**AC servo motor with encoder, 130 mm frame, 1.5 kW**

**Who needs it**
- Builders of small machine tools and packaging machines, for level feed axes. They fit the motor to a screw or gearbox and run it from our 220 V drive.
- We build on our own lines. Higher and lower torque ratings will follow on this frame and should reuse most of the tooling.

**Performance**
- 10 N m at 1,500 rpm (1.5 kW) from 6 A; 25 N m peak from 15 A; three-phase 220 V
- Cogging at most 0.2 N m, for smooth slow feeds
- Feedback: 5 V, 2,500 lines, A, B, Z and U, V, W
- No holding torque needed with the power off

**Fits and connections**
- Flange 130 mm square; pilot 110 h7, 5 mm high; four 9 mm holes on a 145 mm circle. M8 bolts with plain washers go in from behind.
- Shaft end 22 h6, its tip 57 mm from the mounting face; key 6 x 6 x 40; M6 end thread, 22 mm deep
- Two size 28 round receptacles, 4 and 15 pins, both facing up: flange 38 mm square, holes on a 31 mm square

**Limits**
- At most 240 mm behind the mounting face, 205 mm high with caps on, and 13 kg

**Loads and life**
- 500 N across the shaft at the middle of the key, with 200 N along it either way
- Bearing life 20,000 h at rated speed under these loads

**Environment**
- -20 to 50 °C, IP65, oil mist and swarf; no fan
- Frame earthed through the power plug

**Service**
- The encoder can be changed without opening the motor's bearings.

**Business**
- 20,000 a year
- Works cost at most 120 US dollars, encoder included

## Design

## What 10 N m in this frame asks for

The current, the length and the lack of a fan set the motor. At 6 A the winding must give 1.67 N m per ampere. I allow a stack 116 mm long with a bore of 74 mm. The shear at the gap is then 10 / (2π × 0.037² × 0.116), or 10.0 kPa.

An induction motor without a fan gives roughly 5.8 kPa. It would need about 200 mm of stack and end some 313 mm behind the face, against the 240 allowed. So the rotor carries magnets.

## Twelve teeth, eight poles

A lapped winding has heads that stand roughly 27 mm out of the stack. They add copper, loss and length without adding torque. One coil on each of twelve teeth keeps the heads to 9.8 mm, and the body ends at 229 mm.

Each coil has 34 turns of 1.06 mm wire, and four in series make a phase of 136 turns. Teeth 11 mm wide should carry about 1.4 T, an estimate to be tested. The linked flux is 136 × 1.4 × 0.011 × 0.116 × cos 15° = 0.235 Wb. Torque at 6 A is 1.5 × 4 × 0.235 × 8.5 = 12.0 N m cold. At 1,500 rpm the winding generates about 180 V between lines. Whether that leaves the 220 V drive enough room to push current is to be tested under load.

Heat sets the length of the stack. Magnets at 115 °C lose about 11% (0.12% per kelvin), and a stack of 100 mm would then give only 9.2 N m from 6 A and 22.2 N m from 15 A. The 16 mm more add about 1.3 kg and some cost.

The field alternates at 100 Hz. Sheet of 0.5 mm M400-50A serves there, and thinner sheet would spend the cost aim on a small gain. At 232 sheets a motor, 4.6 million stator sheets a year are enough for a carbide progressive die. Bonding varnish on the strip joins them without welds.

Open slots would take ready-wound coils but raise cogging. I keep shoes on the teeth and a 3 mm opening, and wind in place with a 2.4 mm needle. Afterwards a moulded wedge goes into the needle's lane, shuts the slot and parts the phases. Moulded insulators in PA6-GF30 carry the coil heads.

## Magnets that cog less

Twelve teeth and eight poles cog 24 times a turn, every 15°. Two rows of tiles set 7.5° apart cancel the main part of it. Each rotor sheet has its poles 3.75° off its driving tab, so turning half the stack over gives the offset from one die.

The sixteen N38SH tiles are 5 mm thick in the middle and leave a 1 mm gap. At 1,500 rpm each pulls outwards with 0.041 × 0.034 × 157² = 34 N, little for its bond. A full sleeve would fill the gap for no need. A drawn stainless cup at each end laps 8.6 mm of the tiles as a second hold on their outer ends, and still clears the stator by 0.5 mm. Their inner ends rely on the bond.

## A housing that leaves the bolts free

A cast housing needs a new die for every length, and 1° of draft over 156 mm costs 2.7 mm a side. An extrusion in 6063-T6 is sawn to length, so the coming ratings share its die. Its four arms are 84 mm wide. The flats between them lie 64 mm from the axis and pass a centred M8 washer with 0.5 mm to spare. Grooves add cooling surface, and the thinnest wall over the bore is 2.9 mm.

The housing is shrunk over the stack at 180 °C, 0.10 to 0.25 mm tight. The retaining compound meant to go between isn't in the model yet. At a working 105 °C the housing has outgrown the hotter stack by about 0.10 mm, so the loosest pair only touches. Two 4 mm pins in a notch of the stack back up the compound. Peak torque puts 25 / 0.06 = 417 N on them, or 17 MPa in shear.

## Shaft and bearings

The side load acts 46 mm ahead of the front bearing's middle, and the bearings stand 158.5 mm apart. The front one takes 500 × (1 + 46/158.5) = 645 N and the rear one 145 N. A 6205 in front is held both ways by shoulders and circlips, so it also takes the thrust. With 200 N of thrust and 130 N of preload its equivalent load is about 950 N. Its life is (14,000/950)³ million turns, about 35,000 h.

Fixing both bearings would lock in the housing's growth, about 0.16 mm more than the shaft's over 85 K. The rear 6204 therefore slides against a wave spring.

The shaft is C45, turned and ground. Bending peaks at the front bearing: 500 N × 46 mm on the 24.4 mm relief under it gives 16 MPa. Tripled for notches that is 48 MPa, and peak torque adds 9 MPa of shear, against some 250 MPa for C45 in reversed bending. The interface and the bearings set its size, not strength.

## End castings and sealing

Flange, rear shield, encoder cover and connector block are A380 die castings. At 20,000 a year the dies replace much milling: ribs, pockets and many holes come cored, and cutting is left to the fitting faces, the threads and the finishing of holes. Spigots on flange and shield centre the parts and carry O-rings of 1.5 mm cord in a 1.15 mm gap, a squeeze of 23%. A lip seal runs on a ground land of the shaft, whose hardening has still to be specified. Thread lock seals the block's screws where they pass the wall.

## An encoder that can be changed

A disc and reader of our own would need a clean room and a finely set gap. I buy a closed 48 mm unit with its own bearings. It sits on a 1:10 taper behind the rear bearing, held by one M4 screw. Bolted rigidly to the shield, it would have its bearings fight the shaft's run-out. A flat stainless spring lets it move sideways but stops it turning. Slots in the spring's ears let the body turn 15° either way to trim the commutation.

## Leads and earth

Three 1 mm² leads rise through a grommet into the connector block, with spare loops for soldering. The earth lead has its own lug and screw on the housing. The block stands on bare feet on bare metal, and serrated washers bond the receptacle. Fifteen encoder wires run in a loop to a latched plug, long enough for the cover to come off.

## Order of assembly and service

1. Bond the stack, line it, wind it, wedge it and bake it in resin. Shrink the housing on along its pins.
2. Build the rotor on the shaft, balance it and press on the rear bearing.
3. Press the rotor into the flange's bearing, fit the circlip and seal, and guide it into the stator.
4. Fit the wave spring and rear shield, then the connector block and power receptacle.
5. Hold the rotor with direct current, set the encoder, plug it in and close the cover.

To change an encoder, take out the cover's four screws, the plug, the spring's two screws and the centre screw. A larger screw then forces the hub off its taper.

## Check against the brief

- **10 N m from 6 A:** not shown yet. An estimated flux gives about 12.0 cold and 12.0 × 0.89 = 10.7 N m with the magnets at 115 °C, only 7% over. The field must be calculated, and a hot motor must show it before release.
- **25 N m from 15 A:** not shown either, at an estimated 29 cold and 29 × 0.89 = 25.8 N m hot. That is a margin of only 3%, and a hot motor must show this too before release.
- **1,500 rpm on 220 V:** to be tested under load, at about 180 V generated.
- **Cogging:** to be tested.
- **Feedback:** met by the bought encoder, at 5 V with 2,500 lines and U, V, W.
- **Holding with power off:** not needed; there is no brake.
- **Flange, shaft and receptacles:** met as drawn, with pilot 110 h7, holes on 145 mm and shaft 22 h6, its tip at 57 mm; both receptacles face up. The 22 mm part of the shaft is 49 mm long, and the seal's land stands 3 mm out of the pilot behind it.
- **Size and mass:** size met, at 229 mm of 240 behind the face and 185 mm of 205 high over the cap's chain. The mass is about 12.8 kg against the 13 allowed, to be weighed.
- **Shaft loads and bearing life:** fatigue life met by calculation, about 35,000 h against 20,000; the life of the grease in a hot motor is to be worked out from its maker's chart and tested.
- **IP65, oil mist and swarf:** to be tested. The seals are NBR, which lasts to about 100 °C, and the housing works at 105, so they must first change to HNBR.
- **-20 to 50 °C without a fan:** to be tested. Hot copper loses about 113 W (3 × 6² × 1.05 Ω), and there is no temperature sensor, so I set the drive's overload limit to 6 A lasting and 15 A at peak.
- **Earth:** met, through pin 1.
- **Encoder change:** met; both bearings stay closed.
- **Shared tooling:** met for the extrusion, sheets, insulators and castings. Shaft, wedges, magnets and liner strip change with length.
- **20,000 a year:** the processes suit it, but capacity isn't shown; winding 240,000 coils a year must be timed.
- **Cost:** not costed; all pieces and work must be summed against the 120 dollars before release. The 0.5 mm sheet, the sawn extrusion and the cored castings serve it.

The shrink fit stays open. At -20 °C the tightest pair reaches about 170 MPa, the housing's least yield strength, and may give by a few hundredths. The loosest pair relies on compound and pins when hot. The bands of bore and sheets must narrow, to keep the one below yield and the other tight. The loosest balance ring is 0.06 mm tight, and loses about 0.04 mm of that on a rotor at 115 °C.

design.py (build123d, millimetres) builds the pieces and their assembly, and ends with product, the parts list, where each made piece names the folder of its shop programs. Its other words: bodies: what moves as one, the first standing still; joins: how the copies of a body hold; joints: a tree, each at 0 in the pose drawn; cables: drawn only; order: each copy with the way it comes from, and how far; show: about six seconds of the product at work; in_place: wound, tied or threaded where it sits; yearly: how many are made in a year; spec: the ratings, loads, sizes and flows of such a product; drives: what moves each axis; tolerances: datums, sizes and fits that matter, by piece. Part 1 of 2:

FILE: design.py
"""AC servo motor with encoder: 130 mm frame, 10 N m at 1,500 rpm, 1.5 kW, 220 V, 12 teeth and 8 poles.

Pieces on the motor's axis are built about their own Z, which points to the rear, with Y up.
A station is a distance behind the mounting face.
"""

import math
from functools import cache

from build123d import *


# ---- Mounting face of the 130 frame: 110 h7 pilot, four M8 bolts on a 145 circle
FRAME, FLANGE_T, FLANGE_CORNER = 130, 14, 10
PILOT_D, PILOT_H, PILOT_BORE = 110, 5, 100
BOLT_CIRCLE, BOLT_HOLE, BOLT_ANGLE = 145, 9, 45
RECESS_Z, RIB_Z, RIB_W, HUB_Z, HUB_D = -1, -3, 4.5, -4.5, 63
TIE_R, TIE_ANGLE, TIE_HOLE, TIE_CBORE, TIE_SINK, TIE_L = 68, 58.5, 6.6, 10.5, 6.5, 20
AXIS_Z = FRAME / 2

# ---- Housing
HOUSING_L, ARM_W, CORNER_FLAT = 156, 84, 64  # the corners clear an ISO 7089 washer on each M8 bolt
TOP_GROOVE_X, TOP_GROOVE_PITCH, TOP_GROOVE_W, TOP_GROOVE_DEPTHS = 22.2, 5, 3.4, (4, 5.5, 2, 2)  # depths
SIDE_GROOVE_X, SIDE_GROOVE_PITCH, SIDE_GROOVE_W, SIDE_GROOVE_DEPTHS = 5, 4.6, 3, (1.2, 1.6, 2.3, 3.4, 4.5, 6, 2, 2)  # depths
NOTCH_GROOVE_Y, NOTCH_GROOVE_PITCH, NOTCH_GROOVE_W, NOTCH_GROOVE_DEPTH = 53.2, 4, 2.4, 1.2
PROFILE_EDGE = 0.4
BORE, RAW_BORE, REAR_SEAT_L = 122, 120.5, 6.5
LEAD_HOLE, LEAD_AT, EARTH_AT = 11, (1.5, 157), (-10.5, 153.5)  # across and station, under the block
GROMMET_BORE, GROMMET_D, GROMMET_GRIP, GROMMET_LIP = 8, 14, 5, 1.5
LOCK_PIN_D, LOCK_PIN_L, LOCK_PIN_HOLE, LOCK_PIN_SINK, LOCK_PINS_AT = 4, 6, 3.97, 0.3, (58, 82)  # the stator's notch slides along them as it is shrunk in; under the label
SHIELD_T, COVER_L = 12, 47
HOUSING_END = FLANGE_T + HOUSING_L
SHIELD_END = HOUSING_END + SHIELD_T

# ---- Castings and their sealed spigots
STOCK, DRAFT_OUT, DRAFT_IN = 0.6, 1, 2.5
SPIGOT_L, SPIGOT_PLAY, SPIGOT_BORE, LEAD_IN = 5.5, 0.04, 116, 0.6
CORD, GROOVE_FROM, GROOVE_W, GROOVE_DEPTH = 1.5, 1.6, 2, 1.15
FRONT_WEB_Z, REAR_WEB_Z = 3, 8
POCKET_RIM, POCKET_FROM_D, POCKET_FROM_X, POCKET_DEPTH, TIE_BOSS_D, BOLT_BOSS_D, POCKET_RIB = 2, 124.6, 15.5, 9, 13.8, 15.6, 3
POCKET_TO = FRAME / 2 - POCKET_RIM

# ---- Bearings as bore, outside, width and inner ring's outside; their seats
FRONT_BEARING, REAR_BEARING = (25, 52, 15, 33.6), (20, 47, 14, 28.6)
FRONT_BEARING_AT, REAR_BEARING_AT = 4, 163
FRONT_BOSS_D, FRONT_BOSS_END, REAR_BOSS_D, REAR_BOSS_Z = 59, 23.5, 56, -8
SEAL_D, SEAL_W, SEAL_AT, SEAL_LIP_BORE = 42, 7, -4, 38
BORE_CLIP_GROOVE, BORE_CLIP_T, BORE_CLIP_SLOT = 55, 2, 2.15  # DIN 472 for a bore of 52
SHAFT_CLIP_GROOVE, SHAFT_CLIP_T, SHAFT_CLIP_SLOT = 23.9, 1.2, 1.3  # DIN 471 for a shaft of 25
WAVE_BORE, WAVE_D, WAVES, WAVE_T, WAVE_ROOM, WAVE_DRAWN, SHIELD_HOLE = 39, 46.6, 4, 0.46, 2, 2.5, 22
JOURNAL_FIT, FRONT_SEAT_FIT, REAR_SEAT_PLAY, PRESS_FIT, RING_FIT, SEAL_FIT = 0.01, 0.01, 0.015, 0.04, 0.09, 0.25
SHRINK_FIT = 0.1  # the least: the bands of bore and sheet only add to it. At its working 105 C the housing has outgrown the stator by 0.1

# ---- Shaft end: 22 h6 with a DIN 6885 A key and an M6 centre thread
SHAFT_D, SHAFT_OUT, SEAL_LAND_D, SHOULDER_Z = 22, 57, 24.95, -8  # the land lies within the seal's 25 h11, and lets the bearing pass
KEY_W, KEY_L, KEY_FROM_TIP, KEYWAY_W, KEYWAY_DEPTH, KEY_ANGLE = 6, 40, 2.5, 5.97, 3.5, -15
TIP_CENTRE, TIP_THREAD, TIP_DRILLED = 7, 22, 26  # depths
FRONT_SHOULDER_D, COLLAR_D, COLLAR_AT, REAR_SHOULDER_D, NECK_D = 31, 40, 24, 26, 16
RELIEF_W, RELIEF_DEPTH = 2, 0.3
TAPER_D, TAPER_L, TAPER_AT, TAPER = 9, 10, 186, 1 / 10  # encoder taper
TAPER_THREAD, TAPER_DRILLED = 10, 13

# ---- Stator
SHEET, SHEETS, STACK_AT = 0.5, 232, 31
STACK_L = SHEET * SHEETS
STACK_END = STACK_AT + STACK_L
TEETH, STATOR_BORE, TOOTH_W, TOOTH_ROOT, SHOE_BACK, SHOE_TIP, SLOT_OPENING = 12, 74, 11, 52.5, 39.7, 38.5, 3
TOOTH_PITCH = 360 / TEETH
PEG_R, PEG_ANGLES, PEG_HOLE, PEG_D, PEG_L = 56.8, (30, 150, 210, 330), 3, 2.7, 3
LOCK_NOTCH_W, LOCK_NOTCH_DEPTH = 4.1, 2.6
LINER_T, LINER_BEND, LINER_LIP, LINER_OUT = 0.25, 0.3, 3.5, 2
INSULATOR_D, INSULATOR_T, INSULATOR_WALL, INSULATOR_PLAY = 117.5, 2, 1.6, 0.15
INSULATOR_FLATS = 115  # across the rim's two flats, which leave the stack's notch open for the housing's pins either way round
SADDLE_H, SADDLE_EDGE, OUTER_WALL_W, OUTER_WALL_H, INNER_WALL_H = 3.2, 0.5, 22, 9.8, 8
COIL_FROM, COIL_TO, COIL_BORE, COIL_CORNER = 40.1, 52.15, TOOTH_W + 2 * LINER_T + 0.1, 1.2
NEEDLE_LANE = SLOT_OPENING  # free down the middle of each slot for a winding needle of 2.4; the turns fill 73% of the rest
WEDGE_T, WEDGE_TIP, WEDGE_FOOT_W, WEDGE_FOOT_BACK, WEDGE_OUT = 1.6, 53.7, 6, 40.6, 12.2
LINK_RADII, LINK_D, LINK_NOTCH_W, LINK_NOTCH_DEPTH = (42.7, 45.7, 48.7, 51.7), 1.5, 1.7, 2.2  # the links of U, V, W and the star

# ---- Rotor
POLES, CORE_D, CORE_BORE, ROTOR_D, SKEW = 8, 62, 36, 72, 7.5
RIDGE_W, RIDGE_H, CORE_HOLE, CORE_HOLE_R = 1.5, 1.2, 4, 24.5
TAB_W, TAB_H, CORE_KEYWAY_W, CORE_KEYWAY_DEPTH = 4.8, 2, 5, 2.3
MAGNET_L, MAGNET_EDGE, MAGNET_PLAY, MAGNET_LEAD_IN, BOND = 57, 1.7, 0.15, 0.4, 0.03
RETAINER_T, RETAINER_H, RETAINER_BEND, RETAINER_HOLE = 0.38, 10, 1, CORE_BORE + 0.15  # its hole centres it on the shaft
RING_D, RING_T, RING_EDGE, RING_HOLES, RING_HOLE, RING_HOLE_R = 62, 4, 0.5, 8, 4, 26
CORE_SEAT_AT = STACK_AT - RETAINER_T - RING_T
CORE_SEAT_END = STACK_END + 5.5

# ---- Encoder cover
COVER_D, COVER_BORE, COVER_SEAT_L, COVER_CROWN_D, COVER_CROWN_H, COVER_ROOM = 83, 76, 6, 56, 2, 42
COVER_RIB_R, COVER_RIB_W, COVER_RIB_STEP, COVER_RIB_L = 45.5, 3, 11, 40
EAR_R, EAR_ANGLE, EAR_D, EAR_H, EAR_HOLE, COVER_SCREW_L = 46, 45, 10, 7, 4.5, 14
PAD_TOP, PAD_W, PAD_POCKET = 58.5, 40, 33

# ---- Block and size 28 round receptacles: flange 38 square, four holes on a 31 square
BLOCK_W, BLOCK_H, BLOCK_CORNER, BLOCK_AT, BLOCK_SEAT_H = 42, 23.5, 2.5, 147.5, 1.3
BLOCK_POCKET, BLOCK_POCKET_CORNER, BLOCK_ROOF, BLOCK_OPENING, BLOCK_HOLE, BLOCK_HOLE_MOUTH = 35, 11, 3, 27, 3.6, 4.7
BLOCK_FOOT, BLOCK_GASKET_T, BLOCK_GASKET_PLAY, BLOCK_RING_D, BLOCK_STOCK = 1.2, 1.5, 0.4, 32, 0.4  # the feet stop the gasket's squeeze at a fifth
BLOCK_TOP = BLOCK_H + BLOCK_SEAT_H
GASKET_T, GASKET_SET = 1, 0.8
SOCKET_W, SOCKET_T, SOCKET_HOLES, SOCKET_HOLE, SOCKET_D, SOCKET_H = 38, 4, 31, 3.4, 34, 21
SOCKET_BORE, SOCKET_TAIL_D, SOCKET_TAIL, INSERT_D, INSERT_TOP, PIN_TOP, PIN_TAIL = 28, 26, 4, 23, 7, 17, 9
POWER_PIN_D, POWER_PIN_R, SIGNAL_PIN_D, SIGNAL_PIN_RINGS = 2.5, 6.4, 1.5, ((3.8, 5), (8.5, 10))
CAP_D, CAP_H, CAP_WALL, CAP_RIM_D, CAP_RIM_T, CAP_EYE, CAP_RIB, CAP_GRIP = 36.8, 12, 1.1, 39.2, 1.5, 2.7, 0.7, 0.2
LINK_L, LINK_W, LINK_WIRE, LINK_PITCH = 6.8, 3.6, 0.8, 5.5
CHAIN_R, CHAIN_SWING, CHAIN_HEADINGS, WASHER_T = 20.6, 38, (75, 87, 92, 112, 168, 184, 190, 194), 0.5
LUG_L, LUG_T, LUG_BARREL, LOCK_WASHER_T, SLEEVE_L, SLEEVE_WALL = 10, 0.8, 3.4, 0.8, 6, 0.4
LABEL_W, LABEL_L, LABEL_T, LABEL_AT = 39, 31, 0.15, 70
PAD_AT = SHIELD_END + PAD_W / 2

# ---- Bought encoder of the 48 size for a 9 mm 1:10 taper, measured from its body's front face
ENCODER_D, ENCODER_H, NOSE_W, NOSE_H, NOSE_SCREW_R, NOSE_SCREW_ANGLE, WELL_D, WELL_Z = 48, 25.5, 22, 3, 11.3, 45, 20, 16
HUB_JOURNAL, HUB_PLAY, HUB_FRONT, HUB_END, HUB_HEXAGON, HUB_SCREW_Z, HUB_CBORE = 14, 0.06, 0.2, 20.5, 12, 14.8, 8
HUB_HOLE, HUB_WASHER_T = 4.2, 1.8  # the hole is the core of the M5 thread by which a screw forces the hub off its taper
PLUG_W, PLUG_L, PLUG_H, PLUG_Y, PLUG_Z, PLUG_PITCH, WAYS = 19.6, 5.7, 2.8, 15, 21.2, 1.25, 15  # JST GH, side entry
PLUG_LATCH_W, PLUG_LATCH_H, PLUG_DEPTH, PLUG_BAY_W = 5.8, 1, 3.3, 24

# ---- Encoder spring
SPRING_SEAT_Z, SPRING_T, SPRING_SET, SPRING_EAR_R, SPRING_EAR_W, SPRING_SLOT_W = 16, 0.38, 0.1, 29.5, 7.2, 3.4  # its ears are bent back by the set
SPRING_BORE, SPRING_LINK, SPRING_GAP, SPRING_FRAME, SPRING_ROOT = 15, 1.5, 1.5, 5, 3
SPRING_TRIM = 15  # degrees either way in the ears' slots: 60 electrical
ENCODER_AT = HOUSING_END + SPRING_SEAT_Z + SPRING_T - SPRING_SET

# ---- Metric coarse threads as pitch, and tapped holes as size, thread depth and drilled depth
PITCH = {2: 0.4, 3: 0.5, 4: 0.7, 5: 0.8, 6: 1}
TIE_TAP, COVER_TAP, PAD_TAP, SPRING_TAP, ENCODER_TAP = (6, 17, 20), (4, 8.5, 10), (3, 7, 8.5), (3, 6.7, 7.5), (2, 5.5, 6.5)

UP = (Align.CENTER, Align.CENTER, Align.MIN)
DOWN = (Align.CENTER, Align.CENTER, Align.MAX)


def polar(r, angle):
    return r * math.cos(math.radians(angle)), r * math.sin(math.radians(angle))


def lean(depth, angle):
    return depth * math.tan(math.radians(angle))


def outline(points, plane=Plane.XY):
    """A closed sketch through (x, y) or (x, y, corner radius)."""
    with BuildSketch(plane) as sketch:
        with BuildLine():
            Polyline(*[p[:2] for p in points], close=True)
        make_face()
        for x, y, radius in (p for p in points if len(p) == 3):
            fillet(sketch.vertices().sort_by_distance((x, y, 0))[0], radius)
    return sketch.sketch


def half_section(points):
    """The sketch of a round feature, from (radius, z)."""
    return outline(points, Plane.XZ)


@cache
def tapped_hole(d, thread, drilled):
    """A blind tapped hole that runs down from z = 0 and ends in the drill's point."""
    core = (d - PITCH[d]) / 2
    with BuildPart() as hole:
        revolve(half_section([(0, 0), (d / 2, 0), (d / 2, -thread), (core, -thread), (core, -drilled), (0, -drilled - lean(core, 20))]), Axis.Z)
    return hole.part


def spigot(d, z, way):
    """The turned outline of a spigot for a bore d, from its root at z: O-ring groove and lead-in."""
    r, floor = (d - SPIGOT_PLAY) / 2, d / 2 - GROOVE_DEPTH
    steps = [(r, 0), (r, GROOVE_FROM), (floor, GROOVE_FROM), (floor, GROOVE_FROM + GROOVE_W), (r, GROOVE_FROM + GROOVE_W), (r, SPIGOT_L - LEAD_IN), (r - LEAD_IN, SPIGOT_L)]
    return [(radius, z + way * step) for radius, step in steps]


def cross_outline():
    """The outline that housing and rear shield share: four arms, with the corners between them free for the mounting bolts."""
    with BuildSketch() as sketch:
        RegularPolygon(CORNER_FLAT, 8, major_radius=False, rotation=22.5)
        Rectangle(FRAME, ARM_W)
        Rectangle(ARM_W, FRAME)
    return sketch.sketch


def corner_pockets(corner, z, depth, bolts=False):
    """The pockets that core out a shield's four corners, between its spigot and the screws' bosses. corner: their outer bounds in the first one."""
    with BuildSketch() as mouths:
        add(outline([(POCKET_FROM_X, POCKET_FROM_X), (POCKET_TO, POCKET_FROM_X), *corner, (POCKET_FROM_X, POCKET_TO)]))
        Circle(POCKET_FROM_D / 2, mode=Mode.SUBTRACT)
        with Locations(polar(TIE_R, TIE_ANGLE)):
            Circle(TIE_BOSS_D / 2, mode=Mode.SUBTRACT)
        if bolts:
            with Locations(polar(BOLT_CIRCLE / 2, BOLT_ANGLE)):
                Circle(BOLT_BOSS_D / 2, mode=Mode.SUBTRACT)
            Rectangle(2 * FRAME, POCKET_RIB, rotation=BOLT_ANGLE, mode=Mode.SUBTRACT)
    with BuildPart() as pockets:
        for mouth in (face for face in mouths.faces() if face.area > 20):
            with BuildPart(mode=Mode.PRIVATE) as pocket:
                extrude(mouth.fillet_2d(1, mouth.vertices()), amount=depth)
                draft(pocket.faces() - pocket.faces().filter_by(Plane.XY), Plane.XY, math.copysign(2 * DRAFT_OUT, depth))
            with Locations((0, 0, z)), PolarLocations(0, 4):
                add(pocket.part)
    return pockets.part


# ======================================================================== frame
@cache
def flange_pockets():
    cut = POCKET_TO - FLANGE_CORNER + 2 * POCKET_RIM
    return corner_pockets([(POCKET_TO, cut), (cut, POCKET_TO)], FLANGE_T + STOCK, -POCKET_DEPTH - STOCK, bolts=True)


@cache
def front_flange_casting():
    pilot, hub, room, boss = PILOT_D / 2 + STOCK, HUB_D / 2, SPIGOT_BORE / 2, FRONT_BOSS_D / 2
    seat, back, spigot_end = FRONT_BEARING[1] / 2 - STOCK, FLANGE_T + STOCK, FLANGE_T + SPIGOT_L
    with BuildPart() as casting:
        with BuildSketch(Plane.XY.offset(back)):
            RectangleRounded(FRAME, FRAME, FLANGE_CORNER)
        extrude(amount=-back - STOCK, taper=DRAFT_OUT)
        # pilot ring, recess and hub
        revolve(half_section([(0, 0), (pilot + 0.2, 0), (pilot, -PILOT_H), (PILOT_BORE / 2, -PILOT_H, 1), (PILOT_BORE / 2 - 0.8, RECESS_Z, 1),
                              (hub + 0.8, RECESS_Z, 1), (hub, HUB_Z, 1.5), (0, HUB_Z)]), Axis.Z)
        with BuildSketch(Plane.XY):
            with PolarLocations((hub + PILOT_BORE / 2) / 2, 4, BOLT_ANGLE):
                Rectangle(PILOT_BORE / 2 - hub + 4, RIB_W + 0.5)
        ribs = extrude(amount=RIB_Z, taper=12, mode=Mode.PRIVATE)
        add([rib.fillet(1, rib.edges().group_by(Axis.Z)[0]) for rib in ribs.solids()])
        # spigot, bearing boss and the ribbed room between them
        revolve(half_section([(0, FLANGE_T), (BORE / 2 + STOCK + 0.2, FLANGE_T), (BORE / 2 + STOCK, spigot_end), (boss - 1, spigot_end), (boss - 1, FRONT_BOSS_END), (0, FRONT_BOSS_END)]), Axis.Z)
        with Locations((0, 0, FRONT_WEB_Z)):
            Cone(boss + 0.9, boss, FRONT_BOSS_END - FRONT_WEB_Z, align=UP)
        with BuildPart(mode=Mode.SUBTRACT):
            revolve(half_section([(boss + 1, FRONT_WEB_Z, 1.2), (room - 0.7, FRONT_WEB_Z, 2), (room, spigot_end), (boss + 0.176, spigot_end)]), Axis.Z)
            with BuildSketch(Plane.XY.offset(FRONT_WEB_Z - 1)):
                with PolarLocations((boss + room) / 2, 8, 22.5):
                    Rectangle(room - boss + 6, 3)
            extrude(amount=FLANGE_T - FRONT_WEB_Z, taper=DRAFT_IN, mode=Mode.SUBTRACT)
        # cored bore and cored leads of the holes
        revolve(half_section([(0, HUB_Z), (SEAL_D / 2 - STOCK + 0.1, HUB_Z), (SEAL_D / 2 - STOCK - 0.25, SEAL_AT + SEAL_W - STOCK), (SEAL_LIP_BORE / 2 - STOCK, SEAL_AT + SEAL_W - STOCK),
                              (SEAL_LIP_BORE / 2 - STOCK + 0.2, FRONT_BEARING_AT + 0.4), (seat - 0.2, FRONT_BEARING_AT + 0.4), (seat + 0.3, FRONT_BOSS_END), (0, FRONT_BOSS_END)]), Axis.Z, mode=Mode.SUBTRACT)
        with Locations((0, 0, -STOCK)):
            with PolarLocations(BOLT_CIRCLE / 2, 4, BOLT_ANGLE):
                Cone(BOLT_HOLE / 2 - 1, BOLT_HOLE / 2 - 0.35, back + STOCK, align=UP, mode=Mode.SUBTRACT)
            with PolarLocations(TIE_R, 4, TIE_ANGLE):
                Cone(TIE_CBORE / 2 - 0.4, TIE_CBORE / 2 - 0.8, TIE_SINK, align=UP, mode=Mode.SUBTRACT)
                Cone(TIE_HOLE / 2 - 1, TIE_HOLE / 2 - 0.35, back + STOCK, align=UP, mode=Mode.SUBTRACT)
        add(flange_pockets(), mode=Mode.SUBTRACT)
    return casting.part


FLANGE_FACE = [(PILOT_D / 2 - LEAD_IN, -PILOT_H), (PILOT_D / 2, LEAD_IN - PILOT_H), (PILOT_D / 2, 0)]
SEAL_BORE = [(SEAL_D / 2 + LEAD_IN, HUB_Z), (SEAL_D / 2, HUB_Z + LEAD_IN), (SEAL_D / 2, SEAL_AT + SEAL_W), (SEAL_LIP_BORE / 2, SEAL_AT + SEAL_W)]
FRONT_SEAT_R = (FRONT_BEARING[1] - FRONT_SEAT_FIT) / 2
FRONT_SEAT = [(FRONT_SEAT_R + LEAD_IN, FRONT_BOSS_END), (FRONT_SEAT_R, FRONT_BOSS_END - LEAD_IN), (FRONT_SEAT_R, FRONT_BEARING_AT), (SEAL_LIP_BORE / 2, FRONT_BEARING_AT)]
BORE_CLIP_AT = FRONT_BEARING_AT + FRONT_BEARING[2]


def make_front_flange():
    with BuildPart() as flange:
        add(front_flange_casting())
        # turned: mounting face and pilot, back face and spigot, seal bore and bearing seat
        revolve(half_section([(PILOT_D / 2 - LEAD_IN, -PILOT_H - 1), *FLANGE_FACE, (FRAME, 0), (FRAME, -PILOT_H - 1)]), Axis.Z, mode=Mode.SUBTRACT)
        revolve(half_section([(FRAME, FLANGE_T), *spigot(BORE, FLANGE_T, 1), (FRAME, FLANGE_T + SPIGOT_L)]), Axis.Z, mode=Mode.SUBTRACT)
        revolve(half_section([(0, HUB_Z), *SEAL_BORE, *FRONT_SEAT[::-1], (0, FRONT_BOSS_END)]), Axis.Z, mode=Mode.SUBTRACT)
        with Locations((0, 0, BORE_CLIP_AT)):
            Cylinder(BORE_CLIP_GROOVE / 2, BORE_CLIP_SLOT, align=UP, mode=Mode.SUBTRACT)
        with Locations(Plane.XY.rotated((180, 0, 0))):
            with PolarLocations(BOLT_CIRCLE / 2, 4, BOLT_ANGLE):
                Hole(BOLT_HOLE / 2, FLANGE_T)
            with PolarLocations(TIE_R, 4, -TIE_ANGLE):
                CounterBoreHole(TIE_HOLE / 2, TIE_CBORE / 2, TIE_SINK, FLANGE_T)
    return flange.part


def arm_outline(first, pitch, width, depths):
    """The grooved edge of the arm that points up, from its right root to its left one."""
    root, top, side = CORNER_FLAT * math.sqrt(2) - ARM_W / 2, FRAME / 2, ARM_W / 2
    points = [(side, root)]
    for y in (NOTCH_GROOVE_Y + k * NOTCH_GROOVE_PITCH for k in range(3)):
        low, high = y - NOTCH_GROOVE_W / 2, y + NOTCH_GROOVE_W / 2
        points += [(side, low), (side - NOTCH_GROOVE_DEPTH, low), (side - NOTCH_GROOVE_DEPTH, high), (side, high)]
    points.append((side, top))
    for k, depth in reversed(list(enumerate(depths))):
        far, near = first + k * pitch + width / 2, first + k * pitch - width / 2
        points += [(far, top), (far, top - depth), (near, top - depth), (near, top)]
    return points + [(-x, y) for x, y in points[::-1]]


@cache
def housing_section():
    """The extruded section. The top has a flat for label and block; the underside is like the flanks."""
    top = arm_outline(TOP_GROOVE_X, TOP_GROOVE_PITCH, TOP_GROOVE_W, TOP_GROOVE_DEPTHS)
    flank = arm_outline(SIDE_GROOVE_X, SIDE_GROOVE_PITCH, SIDE_GROOVE_W, SIDE_GROOVE_DEPTHS)
    arms = [[Vector(p).rotate(Axis.Z, 90 * k) for p in arm] for k, arm in enumerate((top, flank, flank, flank))]
    with BuildSketch() as section:
        with BuildLine():
            for arm, following in zip(arms, arms[1:] + arms[:1]):
                FilletPolyline(*arm, radius=PROFILE_EDGE)
                Line(arm[-1], following[0])
        make_face()
        Circle(RAW_BORE / 2, mode=Mode.SUBTRACT)
    return section.sketch


STATOR_SEAT = [(BORE / 2 + LEAD_IN, 0), (BORE / 2, 1.5 * LEAD_IN), (BORE / 2, STACK_END - FLANGE_T), (RAW_BORE / 2 - 0.5, STACK_END - FLANGE_T)]
SHIELD_SEAT = [(BORE / 2 + LEAD_IN, HOUSING_L), (BORE / 2, HOUSING_L - 1.5 * LEAD_IN), (BORE / 2, HOUSING_L - REAR_SEAT_L), (RAW_BORE / 2 - 0.5, HOUSING_L - REAR_SEAT_L)]
SOCKET_SCREWS = [(x * SOCKET_HOLES / 2, y * SOCKET_HOLES / 2) for x, y in ((-1, -1), (1, -1), (1, 1), (-1, 1))]


def make_housing():
    with BuildPart() as housing:
        extrude(housing_section(), amount=HOUSING_L)
        for seat in (STATOR_SEAT, SHIELD_SEAT):
            revolve(half_section([(0, seat[0][1]), *seat, (0, seat[-1][1])]), Axis.Z, mode=Mode.SUBTRACT)
        with PolarLocations(TIE_R, 4, TIE_ANGLE), Locations(Location((0, 0, 0), (180, 0, 0)), (0, 0, HOUSING_L)):
            add(tapped_hole(*TIE_TAP), mode=Mode.SUBTRACT)
        # through the top wall: block screws, earth screw, leads and the stator's pins
        holes = [((x, BLOCK_AT + y), 3) for x, y in SOCKET_SCREWS] + [(EARTH_AT, 4), (LEAD_AT, LEAD_HOLE), *[((0, at), LOCK_PIN_HOLE) for at in LOCK_PINS_AT]]
        for (x, station), d in holes:
            with Locations(Location((x, FRAME / 2, station - FLANGE_T), (-90, 0, 0))):
                Hole(d / 2, 10)
    return housing.part


WAVE_AT = REAR_BEARING_AT + REAR_BEARING[2]
REAR_SEAT_R, REAR_SEAT_FLOOR = (REAR_BEARING[1] + REAR_SEAT_PLAY) / 2, WAVE_AT + WAVE_ROOM - HOUSING_END
REAR_SEAT = [(REAR_SEAT_R + LEAD_IN, REAR_BOSS_Z), (REAR_SEAT_R, REAR_BOSS_Z + LEAD_IN), (REAR_SEAT_R, REAR_SEAT_FLOOR), (SHIELD_HOLE / 2 + 7, REAR_SEAT_FLOOR)]


@cache
def shield_pockets():
    side = ARM_W / 2 - POCKET_RIM
    return corner_pockets([(POCKET_TO, side), (side, side), (side, POCKET_TO)], -STOCK, POCKET_DEPTH)


@cache
def rear_shield_casting():
    room, boss, back, ring = SPIGOT_BORE / 2, REAR_BOSS_D / 2, SHIELD_T + STOCK, COVER_BORE / 2
    with BuildPart() as casting:
        with BuildSketch(Plane.XY.offset(-STOCK)) as plate:
            add(cross_outline())
            fillet(plate.vertices(), 1.2)
        extrude(amount=back + STOCK, taper=DRAFT_OUT)
        # spigot, ribbed room and bearing boss
        revolve(half_section([(0, 0), (BORE / 2 + STOCK + 0.2, 0), (BORE / 2 + STOCK, -SPIGOT_L), (0, -SPIGOT_L)]), Axis.Z)
        with BuildPart(mode=Mode.SUBTRACT):
            revolve(half_section([(0, REAR_WEB_Z), (room - 0.6, REAR_WEB_Z, 2), (room, -SPIGOT_L), (0, -SPIGOT_L)]), Axis.Z)
            with BuildSketch(Plane.XY.offset(REAR_WEB_Z + 1)):
                with PolarLocations((boss + room) / 2, 8):
                    Rectangle(room - boss + 6, 4)
                with PolarLocations(EAR_R, 4, EAR_ANGLE):
                    Circle(4.5)
            extrude(amount=-REAR_WEB_Z - 1, taper=DRAFT_IN, mode=Mode.SUBTRACT)
        revolve(half_section([(0, REAR_BOSS_Z), (boss, REAR_BOSS_Z, 1), (boss + 0.7, REAR_WEB_Z + 0.5), (0, REAR_WEB_Z + 0.5)]), Axis.Z)
        revolve(half_section([(0, REAR_BOSS_Z), (REAR_SEAT_R - STOCK + 0.2, REAR_BOSS_Z), (REAR_SEAT_R - STOCK - 0.45, REAR_SEAT_FLOOR - STOCK), (REAR_SEAT[-1][0] + 1, REAR_SEAT_FLOOR - STOCK),
                              (REAR_SEAT[-1][0] + 0.8, REAR_SEAT_FLOOR + 0.3), (SHIELD_HOLE / 2 + 0.2, REAR_SEAT_FLOOR + 0.3), (SHIELD_HOLE / 2, back), (0, back)]), Axis.Z, mode=Mode.SUBTRACT)
        # spigot for the cover, and two seats for the encoder's spring
        revolve(half_section([(ring - 4.4, SHIELD_T), (ring + STOCK + 0.2, SHIELD_T), (ring + STOCK, SHIELD_T + SPIGOT_L), (ring - 4, SHIELD_T + SPIGOT_L)]), Axis.Z)
        with BuildSketch(Plane.XY.offset(SHIELD_T)):
            with PolarLocations(SPRING_EAR_R + 1.5, 2):
                SlotCenterToCenter(3, 8.4)
        extrude(amount=SPRING_SEAT_Z - SHIELD_T, taper=2 * DRAFT_IN)
        # cored leads of the screw holes, and the corners' pockets
        with Locations((0, 0, -STOCK)):
            with PolarLocations(TIE_R, 4, TIE_ANGLE):
                Cone(TIE_HOLE / 2 - 0.35, TIE_HOLE / 2 - 0.95, back + STOCK, align=UP, mode=Mode.SUBTRACT)
        add(shield_pockets(), mode=Mode.SUBTRACT)
        with Locations((0, 0, back)), PolarLocations(TIE_R, 4, TIE_ANGLE):
            Cone(TIE_CBORE / 2 - 0.8, TIE_CBORE / 2 - 0.4, TIE_SINK, align=DOWN, mode=Mode.SUBTRACT)
    return casting.part


def make_rear_shield():
    with BuildPart() as shield:
        add(rear_shield_casting())
        # turned: both faces with their spigots, and the bearing seat
        revolve(half_section([(FRAME, 0), *spigot(BORE, 0, -1), (FRAME, -SPIGOT_L)]), Axis.Z, mode=Mode.SUBTRACT)
        revolve(half_section([(FRAME, SHIELD_T), *spigot(COVER_BORE, SHIELD_T, 1), (FRAME, SHIELD_T + SPIGOT_L)]), Axis.Z, mode=Mode.SUBTRACT)
        revolve(half_section([(0, REAR_BOSS_Z), *REAR_SEAT, (0, REAR_SEAT_FLOOR)]), Axis.Z, mode=Mode.SUBTRACT)
        with Locations((0, 0, SHIELD_T)):
            with PolarLocations(TIE_R, 4, TIE_ANGLE):
                CounterBoreHole(TIE_HOLE / 2, TIE_CBORE / 2, TIE_SINK, SHIELD_T)
            with PolarLocations(EAR_R, 4, EAR_ANGLE):
                add(tapped_hole(*COVER_TAP), mode=Mode.SUBTRACT)
        with Locations((0, 0, SPRING_SEAT_Z)), PolarLocations(SPRING_EAR_R, 2):
            add(tapped_hole(*SPRING_TAP), mode=Mode.SUBTRACT)
    return shield.part


COVER_SEAT = [(COVER_BORE / 2 + LEAD_IN, 0), (COVER_BORE / 2, 1.5 * LEAD_IN), (COVER_BORE / 2, COVER_SEAT_L), (COVER_BORE / 2 - 2, COVER_SEAT_L + 1.5)]
PAD_FACE = Plane(origin=(0, PAD_TOP, PAD_W / 2), x_dir=(1, 0, 0), z_dir=(0, 1, 0))


def cover_room():
    """The room that the die's core forms in the cover."""
    mouth = COVER_BORE / 2 - STOCK
    with BuildPart() as room:
        revolve(half_section([(0, -STOCK), (mouth, -STOCK), (mouth - lean(COVER_ROOM, 1.5), COVER_ROOM, 3), (0, COVER_ROOM)]), Axis.Z)
    return room.part


def pad_pocket(shank=0):
    """The shaft that a slide forms through the receptacle's pad, with a boss in each corner; the slide's shank goes on above it."""
    with BuildPart() as pocket:
        with BuildSketch(PAD_FACE.offset(1.5)) as mouth:
            Rectangle(PAD_POCKET, PAD_POCKET)
            chamfer(mouth.vertices(), 6.8)
            fillet(mouth.vertices(), 3)
        extrude(mouth.sketch, amount=-30, taper=1.5)
        if shank:
            extrude(mouth.sketch, amount=shank, taper=-2)
    return pocket.part


@cache
def encoder_cover_casting():
    r, cup = COVER_D / 2, COVER_L - COVER_CROWN_H
    with BuildPart() as casting:
        revolve(half_section([(0, -STOCK), (r, -STOCK), (r - lean(cup, DRAFT_OUT), cup, 4), (COVER_CROWN_D / 2 + 1, cup), (COVER_CROWN_D / 2, COVER_L, 1), (0, COVER_L)]), Axis.Z)
        with BuildSketch(Plane.XY.offset(-STOCK)):
            with Locations((0, PAD_TOP + 1.3)):
                RectangleRounded(PAD_W, 30, 1.5, align=(Align.CENTER, Align.MAX))
        extrude(amount=PAD_W + STOCK, taper=DRAFT_OUT)
        with BuildSketch(Plane.XY.offset(-STOCK)):
            for flank in (0, 180, 270):
                with PolarLocations(COVER_RIB_R, 5, flank - 2 * COVER_RIB_STEP, 5 * COVER_RIB_STEP):
                    RectangleRounded(7, COVER_RIB_W + 0.6, 1.2, align=(Align.MAX, Align.CENTER))
        extrude(amount=COVER_RIB_L, taper=DRAFT_OUT)
        with BuildSketch(Plane.XY.offset(-STOCK)):
            with PolarLocations(EAR_R - 4, 4, EAR_ANGLE):
                SlotCenterToCenter(8, EAR_D)
        extrude(amount=EAR_H + STOCK, taper=2 * DRAFT_OUT)
        add([cover_room(), pad_pocket()], mode=Mode.SUBTRACT)
        with Locations((0, 0, -STOCK)), PolarLocations(EAR_R, 4, EAR_ANGLE):
            Cone(EAR_HOLE / 2 + 0.4, EAR_HOLE / 2, EAR_H + STOCK, align=UP, mode=Mode.SUBTRACT)
    return casting.part


def make_encoder_cover():
    with BuildPart() as cover:
        add(encoder_cover_casting())
        split(bisect_by=Plane.XY)
        split(bisect_by=PAD_FACE, keep=Keep.BOTTOM)
        revolve(half_section([(0, 0), *COVER_SEAT, (0, COVER_SEAT[-1][1])]), Axis.Z, mode=Mode.SUBTRACT)
        with Locations(PAD_FACE), Locations(*SOCKET_SCREWS):
            add(tapped_hole(*PAD_TAP), mode=Mode.SUBTRACT)
    return cover.part


def block_mouth():
    with BuildSketch() as mouth:
        Rectangle(BLOCK_POCKET, BLOCK_POCKET)
        chamfer(mouth.vertices(), BLOCK_POCKET_CORNER)
        fillet(mouth.vertices(), 3)
    return mouth.sketch


def between_feet(play=0):
    """The block's feet are its four corners beyond this square, which runs through the screws."""
    side = SOCKET_HOLES * math.sqrt(2) - 2 * play
    return Rectangle(side, side, rotation=45, mode=Mode.PRIVATE)


def block_room():
    """The room that the die's core forms in the block: a pocket with four bosses, the opening, and the lower half of each hole."""
    under = BLOCK_FOOT + BLOCK_STOCK
    with BuildPart() as room:
        extrude(block_mouth(), amount=BLOCK_H - BLOCK_ROOF, taper=DRAFT_IN)
        fillet(room.edges().group_by(Axis.Z)[-1], 1)
        with Locations((0, 0, BLOCK_H - BLOCK_ROOF)):
            Cone(BLOCK_OPENING / 2 + 0.3, BLOCK_OPENING / 2, BLOCK_ROOF + BLOCK_SEAT_H - GROOVE_DEPTH + BLOCK_STOCK, align=UP)
        with Locations((0, 0, -under)), Locations(*SOCKET_SCREWS):
            Cone(BLOCK_HOLE_MOUTH / 2, BLOCK_HOLE / 2, BLOCK_H / 2 + under, align=UP)
    return room.part


@cache
def connector_block_casting():
    top = BLOCK_TOP + BLOCK_STOCK
    with BuildPart() as casting:
        with BuildSketch() as plan:
            RectangleRounded(BLOCK_W, BLOCK_W, BLOCK_CORNER)
        extrude(amount=BLOCK_H, taper=DRAFT_OUT)
        fillet(casting.edges().group_by(Axis.Z)[-1], 0.8)
        with BuildSketch():
            add(plan.sketch)
            add(between_feet(), mode=Mode.SUBTRACT)
        extrude(amount=-BLOCK_FOOT - BLOCK_STOCK, taper=2 * DRAFT_IN)
        # the receptacle's seat, with the cored recess for its O-ring
        with BuildSketch(Plane.XY.offset(BLOCK_H)):
            RectangleRounded(SOCKET_W + 0.5, SOCKET_W + 0.5, 3)
        extrude(amount=top - BLOCK_H, taper=2 * DRAFT_IN)
        with Locations((0, 0, top)):
            Cone(BLOCK_RING_D / 2 - BLOCK_STOCK - 0.1, BLOCK_RING_D / 2 - BLOCK_STOCK + 0.1, GROOVE_DEPTH, align=DOWN, mode=Mode.SUBTRACT)
        add(block_room(), mode=Mode.SUBTRACT)
        with Locations((0, 0, BLOCK_H / 2)), Locations(*SOCKET_SCREWS):
            Cone(BLOCK_HOLE / 2, BLOCK_HOLE_MOUTH / 2, top - BLOCK_H / 2, align=UP, mode=Mode.SUBTRACT)
    return casting.part


def make_connector_block():
    """Feet and seat are milled and left bare of paint: screwed down, they earth the block and the receptacle to the housing."""
    with BuildPart() as block:
        add(connector_block_casting())
        split(bisect_by=Plane.XY.offset(-BLOCK_FOOT))
        split(bisect_by=Plane.XY.offset(BLOCK_TOP), keep=Keep.BOTTOM)
        with Locations((0, 0, BLOCK_TOP)):
            Cylinder(BLOCK_RING_D / 2, GROOVE_DEPTH, align=DOWN, mode=Mode.SUBTRACT)
    return block.part


def make_block_gasket():
    with BuildPart() as gasket:
        with BuildSketch() as blank:
            Rectangle(BLOCK_W, BLOCK_W)
            add(between_feet(BLOCK_GASKET_PLAY), mode=Mode.INTERSECT)
            with Locations(*SOCKET_SCREWS):
                Circle(BLOCK_HOLE / 2, mode=Mode.SUBTRACT)
            fillet(blank.vertices(), 0.5)
            add(block_mouth(), mode=Mode.SUBTRACT)
        extrude(amount=BLOCK_GASKET_T)
    return gasket.part


def make_label():
    with BuildPart() as label:
        with BuildSketch():
            RectangleRounded(LABEL_W, LABEL_L, 1)
        extrude(amount=LABEL_T)
    return label.part


# ======================================================================== stator
def in_slot(along, across):
    """A point given along and across a tooth, seen from the middle line of the slot beside it."""
    half = math.radians(TOOTH_PITCH / 2)
    return along * math.cos(half) + across * math.sin(half), along * math.sin(half) - across * math.cos(half)


SLOT_APEX = TOOTH_ROOT / math.cos(math.radians(TOOTH_PITCH / 2))
SLOT_SIDE = [(STATOR_BORE / 2 - 1, SLOT_OPENING / 2), (SHOE_TIP, SLOT_OPENING / 2, 0.3), (*in_slot(SHOE_BACK, TOOTH_W / 2), 0.3), (*in_slot(TOOTH_ROOT, TOOTH_W / 2), 0.5)]
SLOT = [*SLOT_SIDE, (SLOT_APEX, 0), *[(x, -y, *r) for x, y, *r in SLOT_SIDE[::-1]]]


def make_stator_lamination():
    with BuildPart() as lamination:
        with BuildSketch():
            Circle((BORE + SHRINK_FIT) / 2)
            Circle(STATOR_BORE / 2, mode=Mode.SUBTRACT)
            with PolarLocations(0, TEETH, TOOTH_PITCH / 2):
                add(outline(SLOT), mode=Mode.SUBTRACT)
            with Locations(*[polar(PEG_R, a) for a in PEG_ANGLES]):
                Circle(PEG_HOLE / 2, mode=Mode.SUBTRACT)
            with Locations((0, BORE / 2)):
                RectangleRounded(LOCK_NOTCH_W, 2 * LOCK_NOTCH_DEPTH, 0.3, mode=Mode.SUBTRACT)
        extrude(amount=SHEET)
    return lamination.part


SHOE_ROOT = Vector(in_slot(SHOE_BACK, TOOTH_W / 2))
SHOE_WAY = (Vector(SHOE_TIP, SLOT_OPENING / 2) - SHOE_ROOT).normalized()


def liner_fold(off, radius):
    """The line that runs round a slot from lip to lip, at that distance from the iron."""
    back = lean(off, SHOE_WAY.get_angle(Vector(polar(-1, TOOTH_PITCH / 2))) / 2)
    corner = Vector(in_slot(SHOE_BACK + back, TOOTH_W / 2 + off))
    lip = corner + SHOE_WAY * (LINER_LIP - back)
    side = [(lip.X, lip.Y), (corner.X, corner.Y, radius), (*in_slot(TOOTH_ROOT - off, TOOTH_W / 2 + off), radius)]
    return [*side, (SLOT_APEX * (1 - off / TOOTH_ROOT), 0, radius), *[(x, -y, *r) for x, y, *r in side[::-1]]]


def make_slot_liner():
    """Creased from sheet. Its lips cover the shoes' backs and lap under the wedge, and it stands out of the stack at both ends."""
    with BuildPart() as liner:
        extrude(outline(liner_fold(0, LINER_BEND + LINER_T) + liner_fold(LINER_T, LINER_BEND)[::-1]), amount=STACK_L + 2 * LINER_OUT, dir=(0, 0, 1))
    return liner.part


def make_slot_wedge():
    """Pushed into the needle's lane after winding, either end first. Its foot shuts the slot's mouth, its blade parts the two phases
    and their heads, and the notches in its end carry the links. X points away from the motor's axis, and Y along it."""
    def on_lip(across):
        return SHOE_TIP + ((across - SLOT_OPENING / 2) * SHOE_WAY.X - LINER_T - BOND) / SHOE_WAY.Y

    half, mouth, end = WEDGE_FOOT_W / 2, SLOT_OPENING / 2, STACK_L / 2 + WEDGE_OUT
    side = [(on_lip(mouth), mouth), (on_lip(half), half), (WEDGE_FOOT_BACK - lean(half, DRAFT_IN), half)]
    with BuildPart() as wedge:
        extrude(outline([*side, (WEDGE_FOOT_BACK, 0), *[(x, -z) for x, z in side[::-1]], (on_lip(mouth) - lean(mouth, DRAFT_IN), 0)], Plane.XZ), amount=end, both=True)
        with BuildSketch():
            with Locations((COIL_FROM, 0)):
                Rectangle(WEDGE_TIP - COIL_FROM, 2 * end, align=(Align.MIN, Align.CENTER))
            with Locations(*[(r, way * end) for r in LINK_RADII for way in (1, -1)]):
                SlotOverall(2 * LINK_NOTCH_DEPTH, LINK_NOTCH_W, rotation=90, mode=Mode.SUBTRACT)
        extrude(amount=WEDGE_T / 2, both=True)
    return wedge.part


def make_end_insulator():
    w, root = TOOTH_W / 2 - INSULATOR_PLAY, TOOTH_ROOT + INSULATOR_PLAY
    with BuildPart() as insulator:
        with BuildSketch():
            Circle(INSULATOR_D / 2)
            Rectangle(FRAME, INSULATOR_FLATS, mode=Mode.INTERSECT)
            RegularPolygon(root, TEETH, major_radius=False, rotation=TOOTH_PITCH / 2, mode=Mode.SUBTRACT)
        extrude(amount=INSULATOR_T)
        # a saddle on each tooth, between the liners' ends, with two walls that hold the coil's head
        with BuildPart(mode=Mode.PRIVATE) as saddle:
            section = outline([(-w, 0), (w, 0), (w, SADDLE_H, SADDLE_EDGE), (-w, SADDLE_H, SADDLE_EDGE)], Plane.YZ.offset(COIL_FROM - 1))
            extrude(section, amount=root - COIL_FROM + 2, dir=(1, 0, 0))
            for middle, width, height in ((COIL_FROM - INSULATOR_WALL / 2, 2 * w + 0.1, INNER_WALL_H), (root + 0.1 + INSULATOR_WALL / 2, OUTER_WALL_W, OUTER_WALL_H)):
                with BuildSketch(), Locations((middle, 0)):
                    Rectangle(INSULATOR_WALL, width)
                extrude(amount=height, taper=DRAFT_OUT)
        with PolarLocations(0, TEETH):
            add(saddle.part)
        with Locations(*[polar(PEG_R, a) for a in PEG_ANGLES]):
            Cone(PEG_D / 2 - 0.15, PEG_D / 2, PEG_L, align=DOWN)
    return insulator.part


def coil_build(along):
    """How thick the winding lies on a tooth at that distance from the axis."""
    return lean(along, TOOTH_PITCH / 2) - NEEDLE_LANE / 2 / math.cos(math.radians(TOOTH_PITCH / 2)) - COIL_BORE / 2


def make_coil():
    """The turns are one solid."""
    length = STACK_L + 2 * SADDLE_H
    with BuildPart() as coil:
        for along in (COIL_FROM, COIL_TO):
            build = coil_build(along)
            with BuildSketch(Plane.YZ.offset(along)):
                RectangleRounded(COIL_BORE + 2 * build, length + 2 * build, COIL_CORNER + build)
        loft(ruled=True)
        with BuildSketch(Plane.YZ):
            RectangleRounded(COIL_BORE, length, COIL_CORNER)
        extrude(amount=TOOTH_ROOT, mode=Mode.SUBTRACT)
    return coil.part


# ======================================================================== rotor
FRONT_JOURNAL, REAR_JOURNAL, CORE_SEAT = FRONT_BEARING[0] + JOURNAL_FIT, REAR_BEARING[0] + JOURNAL_FIT, CORE_BORE + PRESS_FIT
SHAFT_END = TAPER_AT + TAPER_L
SHAFT_FRONT = [(SHAFT_D / 2 - 0.8, -SHAFT_OUT), (SHAFT_D / 2, 0.8 - SHAFT_OUT), (SHAFT_D / 2, SHOULDER_Z), (SEAL_LAND_D / 2 - 0.4, SHOULDER_Z), (SEAL_LAND_D / 2, SHOULDER_Z + 1),
               (SEAL_LAND_D / 2, FRONT_BEARING_AT - SHAFT_CLIP_SLOT), (FRONT_JOURNAL / 2, FRONT_BEARING_AT), (FRONT_JOURNAL / 2, BORE_CLIP_AT), (FRONT_SHOULDER_D / 2, BORE_CLIP_AT),
               (FRONT_SHOULDER_D / 2, COLLAR_AT), (COLLAR_D / 2 - 0.5, COLLAR_AT), (COLLAR_D / 2, COLLAR_AT + 0.5)]
SHAFT_REAR = [(COLLAR_D / 2, CORE_SEAT_AT), (CORE_SEAT / 2, CORE_SEAT_AT), (CORE_SEAT / 2, CORE_SEAT_END - 1), (CORE_SEAT / 2 - 0.5, CORE_SEAT_END), (REAR_SHOULDER_D / 2, CORE_SEAT_END),
              (REAR_SHOULDER_D / 2, REAR_BEARING_AT), (REAR_JOURNAL / 2, REAR_BEARING_AT), (REAR_JOURNAL / 2, WAVE_AT), (REAR_JOURNAL / 2 - 0.5, WAVE_AT + 1), (NECK_D / 2, WAVE_AT + 1),
              (NECK_D / 2, TAPER_AT - 2), (TAPER_D / 2, TAPER_AT - 2), (TAPER_D / 2, TAPER_AT), ((TAPER_D - TAPER * TAPER_L) / 2, SHAFT_END)]
# grooves as diameter, station and width: the circlip's, and the reliefs for the grinding wheel
SHAFT_GROOVES = [(SHAFT_CLIP_GROOVE, FRONT_BEARING_AT - SHAFT_CLIP_SLOT, SHAFT_CLIP_SLOT), (FRONT_BEARING[0] - 2 * RELIEF_DEPTH, BORE_CLIP_AT - RELIEF_W, RELIEF_W),
                 (REAR_BEARING[0] - 2 * RELIEF_DEPTH, REAR_BEARING_AT, RELIEF_W)]
KEY_AT = KEY_FROM_TIP + KEY_L / 2 - SHAFT_OUT
CORE_KEYWAY_FROM = STACK_AT - CORE_KEYWAY_W / 2


def make_shaft():
    with BuildPart() as shaft:
        revolve(half_section([(0, -SHAFT_OUT), *SHAFT_FRONT, *SHAFT_REAR, (0, SHAFT_END)]), Axis.Z)
        for d, z, width in SHAFT_GROOVES:
            revolve(half_section([(d / 2, z), (d / 2 + 2, z), (d / 2 + 2, z + width), (d / 2, z + width)]), Axis.Z, mode=Mode.SUBTRACT)
        with BuildSketch(Plane.YZ.offset(SHAFT_D / 2 - KEYWAY_DEPTH)), Locations((0, KEY_AT)):
            SlotOverall(KEY_L, KEYWAY_W, rotation=90)
        extrude(amount=KEY_W, mode=Mode.SUBTRACT)
        with BuildSketch(Plane.YZ.offset(CORE_BORE / 2 - CORE_KEYWAY_DEPTH)), Locations((0, (CORE_KEYWAY_FROM + REAR_BEARING_AT) / 2)):
            SlotOverall(REAR_BEARING_AT - CORE_KEYWAY_FROM, CORE_KEYWAY_W, rotation=90)
        extrude(amount=KEY_W, mode=Mode.SUBTRACT)
        with Locations(Location((0, 0, -SHAFT_OUT), (180, 0, 0))):
            add(tapped_hole(6, TIP_THREAD, TIP_DRILLED), mode=Mode.SUBTRACT)
            Cone(0, TIP_CENTRE / 2, lean(TIP_CENTRE / 2, 60), align=DOWN, mode=Mode.SUBTRACT)
        with Locations((0, 0, SHAFT_END)):
            add(tapped_hole(4, TAPER_THREAD, TAPER_DRILLED), mode=Mode.SUBTRACT)
    return shaft.part


def make_key():
    with BuildPart() as key:
        with BuildSketch(Plane.YZ):
            SlotOverall(KEY_L, KEY_W, rotation=90)
        extrude(amount=KEY_W)
        chamfer(key.faces().sort_by(Axis.X)[-1].edges(), 0.3)
    return key.part


def make_rotor_lamination():
    """The poles stand half the skew off the tab, so a stack that is turned over gives the second row."""
    with BuildPart() as lamination:
        with BuildSketch():
            Circle(CORE_D / 2)
            with PolarLocations(CORE_D / 2, POLES, (SKEW + 360 / POLES) / 2):
                RectangleRounded(2 * RIDGE_H, RIDGE_W, 0.3)
            Circle(CORE_BORE / 2, mode=Mode.SUBTRACT)
            with Locations((CORE_BORE / 2, 0)):
                RectangleRounded(2 * TAB_H, TAB_W, 0.5)
            with PolarLocations(CORE_HOLE_R, 4, 45):
                Circle(CORE_HOLE / 2, mode=Mode.SUBTRACT)
        extrude(amount=SHEET)
    return lamination.part


def make_magnet():
    seat, edge = CORE_D / 2 + BOND, 180 / POLES
    foot, top = (Vector(r, -RIDGE_W / 2 - MAGNET_PLAY).rotate(Axis.Z, edge) for r in (math.sqrt(seat ** 2 - (RIDGE_W / 2 + MAGNET_PLAY) ** 2), seat + MAGNET_EDGE))
    with BuildPart() as magnet:
        with BuildSketch():
            with BuildLine():
                ThreePointArc(foot, (seat, 0), (foot.X, -foot.Y))
                ThreePointArc(top, (ROTOR_D / 2, 0), (top.X, -top.Y))
                Line(foot, top)
                Line((foot.X, -foot.Y), (top.X, -top.Y))
            make_face()
        extrude(amount=MAGNET_L, dir=(0, 0, 1))
        crown = [edge for edge in magnet.edges().filter_by(GeomType.CIRCLE) if edge.position_at(0.5).X > seat + MAGNET_EDGE]
        chamfer(crown, MAGNET_LEAD_IN)
    return magnet.part


RETAINER_BORE = ROTOR_D + 0.2


def make_magnet_retainer():
    r, t = RETAINER_BORE / 2, RETAINER_T
    with BuildPart() as retainer:
        revolve(half_section([(RETAINER_HOLE / 2, 0), (r + t, 0, RETAINER_BEND + t), (r + t, RETAINER_H), (r, RETAINER_H), (r, t, RETAINER_BEND), (RETAINER_HOLE / 2, t)]), Axis.Z)
    return retainer.part


RING_BORE = CORE_SEAT - RING_FIT

def make_balance_ring():
    with BuildPart() as ring:
        Cylinder(RING_D / 2, RING_T, align=UP)
        Hole(RING_BORE / 2)
        chamfer(ring.edges().filter_by(GeomType.CIRCLE), RING_EDGE)
        with PolarLocations(RING_HOLE_R, RING_HOLES):  # pockets for balancing putty
            Hole(RING_HOLE / 2)
    return ring.part


# ======================================================================== encoder
def taper_r(z):
    """The radius of the shaft's taper at z of the encoder."""
    return (TAPER_D - TAPER * (ENCODER_AT + z - TAPER_AT)) / 2


HUB_TAPER_END = SHAFT_END - ENCODER_AT + 1


def make_encoder_hub():
    """The encoder's turning part, without its disc; simplified. A socket on its hexagon turns it into phase, and holds it while its screw is tightened."""
    r, journal_end = (HUB_JOURNAL - HUB_PLAY) / 2, WELL_Z + 0.5
    with BuildPart() as hub:
        revolve(half_section([(0, HUB_FRONT), (r, HUB_FRONT, 0.3), (r, journal_end), (0, journal_end)]), Axis.Z)
        with BuildSketch(Plane.XY.offset(journal_end)):
            RegularPolygon(HUB_HEXAGON / 2, 6, major_radius=False)
        extrude(amount=HUB_END - journal_end)
        revolve(half_section([(0, HUB_FRONT), (taper_r(HUB_FRONT) + 0.3, HUB_FRONT), (taper_r(HUB_FRONT + 0.3), HUB_FRONT + 0.3), (taper_r(HUB_TAPER_END), HUB_TAPER_END), (0, HUB_TAPER_END)]), Axis.Z, mode=Mode.SUBTRACT)
        with Locations((0, 0, HUB_END)):
            CounterBoreHole(HUB_HOLE / 2, HUB_CBORE / 2, HUB_END - HUB_SCREW_Z)
    return hub.part


def plug_shape(play):
    with BuildPart() as plug:
        Box(PLUG_W + play, PLUG_L, PLUG_H, align=(Align.CENTER, Align.MIN, Align.CENTER))
        with Locations((0, 0, PLUG_H / 2)):  # the latch, which keys it
            Box(PLUG_LATCH_W, PLUG_L, PLUG_LATCH_H, align=(Align.CENTER, Align.MIN, Align.MIN))
    return plug.part


def make_encoder_body():
    """The encoder's closed case, without its bearings, optics and board."""
    with BuildPart() as body:
        with BuildSketch():
            RectangleRounded(NOSE_W, NOSE_W, 2)
        extrude(amount=NOSE_H)
        revolve(half_section([(0, NOSE_H), (ENCODER_D / 2, NOSE_H, 0.5), (ENCODER_D / 2, ENCODER_H, 1), (0, ENCODER_H)]), Axis.Z)
        with Locations((0, 0, ENCODER_H)):
            CounterBoreHole(HUB_JOURNAL / 2, WELL_D / 2, ENCODER_H - WELL_Z)
        # the keyed socket, at the back of an open bay
        with Locations((0, PLUG_Y, PLUG_Z)):
            add(plug_shape(0), mode=Mode.SUBTRACT)
        with Locations((0, PLUG_Y + PLUG_DEPTH, PLUG_Z - PLUG_H)):
            Box(PLUG_BAY_W, ENCODER_D, ENCODER_H, align=(Align.CENTER, Align.MIN, Align.MIN), mode=Mode.SUBTRACT)
        with Locations(Rot(180, 0, 0)), PolarLocations(NOSE_SCREW_R, 4, NOSE_SCREW_ANGLE):
            add(tapped_hole(*ENCODER_TAP), mode=Mode.SUBTRACT)
    return body.part


def make_encoder_spring():
    """Two links along X join its hub to a frame, and two along Y join the frame to the ears. The links bend with the shaft's
    growth and run-out, and take torque along their length. The ears' slots trim the commutation angle."""
    hub, step = NOSE_W / 2, SPRING_GAP + SPRING_LINK
    window = hub + step + SPRING_GAP
    frame, ear_end = window + SPRING_FRAME, polar(SPRING_EAR_R, -SPRING_TRIM)
    ear = Edge.make_circle(SPRING_EAR_R, start_angle=-SPRING_TRIM, end_angle=SPRING_TRIM)
    inner_link = [(-hub, 0), (SPRING_ROOT - hub, 0), (SPRING_ROOT - hub, hub + SPRING_GAP), (window, hub + SPRING_GAP), (window, hub + step), (-hub, hub + step)]
    outer_link = [(frame, frame), (frame, frame - SPRING_ROOT), (frame + SPRING_GAP, frame - SPRING_ROOT), (frame + SPRING_GAP, ear_end[1] - SPRING_ROOT),
                  (ear_end[0], ear_end[1] - SPRING_ROOT), ear_end, (frame + step, ear_end[1]), (frame + step, frame)]
    with BuildPart() as spring:
        with BuildSketch() as blank:
            Rectangle(2 * frame, 2 * frame)
            Rectangle(2 * window, 2 * window, mode=Mode.SUBTRACT)
            Rectangle(NOSE_W, NOSE_W)
            for side in (1, -1):
                add([outline([(x, side * y) for x, y in inner_link][::side]), outline([(side * x, y) for x, y in outer_link][::side])])
            with PolarLocations(0, 2):
                SlotArc(ear, SPRING_EAR_W)
            fillet([v for v in blank.vertices() if abs(v.X) < frame + step + 0.01], 0.5)
            with PolarLocations(0, 2):
                SlotArc(ear, SPRING_SLOT_W, mode=Mode.SUBTRACT)
            Circle(SPRING_BORE / 2, mode=Mode.SUBTRACT)
            with PolarLocations(NOSE_SCREW_R, 4, NOSE_SCREW_ANGLE):
                Circle(1.2, mode=Mode.SUBTRACT)
        extrude(amount=SPRING_T)
    return spring.part


def make_plug():
    return plug_shape(PRESS_FIT)


# ======================================================================== receptacles, caps and chains
POWER_PINS = [polar(POWER_PIN_R, a) for a in (270, 180, 90, 0)]  # earth, U, V, W
SIGNAL_PINS = sorted((polar(r, 100 + k * 360 / n) for r, n in SIGNAL_PIN_RINGS for k in range(n)))


def make_receptacle_shell():
    """The cable's plug screws onto the barrel, whose thread is drawn plain."""
    with BuildPart() as shell:
        with BuildSketch():
            RectangleRounded(SOCKET_W, SOCKET_W, 3)
            with Locations(*SOCKET_SCREWS):
                Circle(SOCKET_HOLE / 2, mode=Mode.SUBTRACT)
        extrude(amount=SOCKET_T)
        chamfer(shell.faces().sort_by(Axis.Z)[-1].outer_wire().edges(), 0.4)
        revolve(half_section([(0, -SOCKET_TAIL), (SOCKET_TAIL_D / 2, -SOCKET_TAIL), (SOCKET_TAIL_D / 2, 1), (SOCKET_D / 2, 1), (SOCKET_D / 2, SOCKET_H - 0.8), (SOCKET_D / 2 - 0.8, SOCKET_H), (0, SOCKET_H)]), Axis.Z)
        with BuildSketch(Plane.XY.offset(INSERT_TOP)):
            Circle(SOCKET_BORE / 2)
            with Locations((0, -SOCKET_BORE / 2)):  # key
                Rectangle(2.5, 3, mode=Mode.SUBTRACT)
        extrude(amount=SOCKET_H, mode=Mode.SUBTRACT)
        Hole(INSERT_D / 2)
    return shell.part


def make_insert(pins, d):
    with BuildPart() as insert:
        with BuildSketch(Plane.XY.offset(-SOCKET_TAIL)):
            Circle((INSERT_D + PRESS_FIT) / 2)
            with Locations(*pins):
                Circle((d - PRESS_FIT) / 2, mode=Mode.SUBTRACT)
        extrude(amount=SOCKET_TAIL + INSERT_TOP)
    return insert.part


def make_pin(d):
    """Its tail is a solder cup, drawn solid."""
    with BuildPart() as pin:
        revolve(half_section([(0, -PIN_TAIL), (d / 2, -PIN_TAIL), (d / 2, PIN_TOP, 0.4 * d), (0, PIN_TOP)]), Axis.Z)
    return pin.part


def make_receptacle_gasket():
    with BuildPart() as gasket:
        with BuildSketch():
            RectangleRounded(SOCKET_W, SOCKET_W, BLOCK_CORNER)
            Circle(BLOCK_OPENING / 2, mode=Mode.SUBTRACT)
            with Locations(*SOCKET_SCREWS):
                Circle(SOCKET_HOLE / 2, mode=Mode.SUBTRACT)
        extrude(amount=GASKET_T)
    return gasket.part
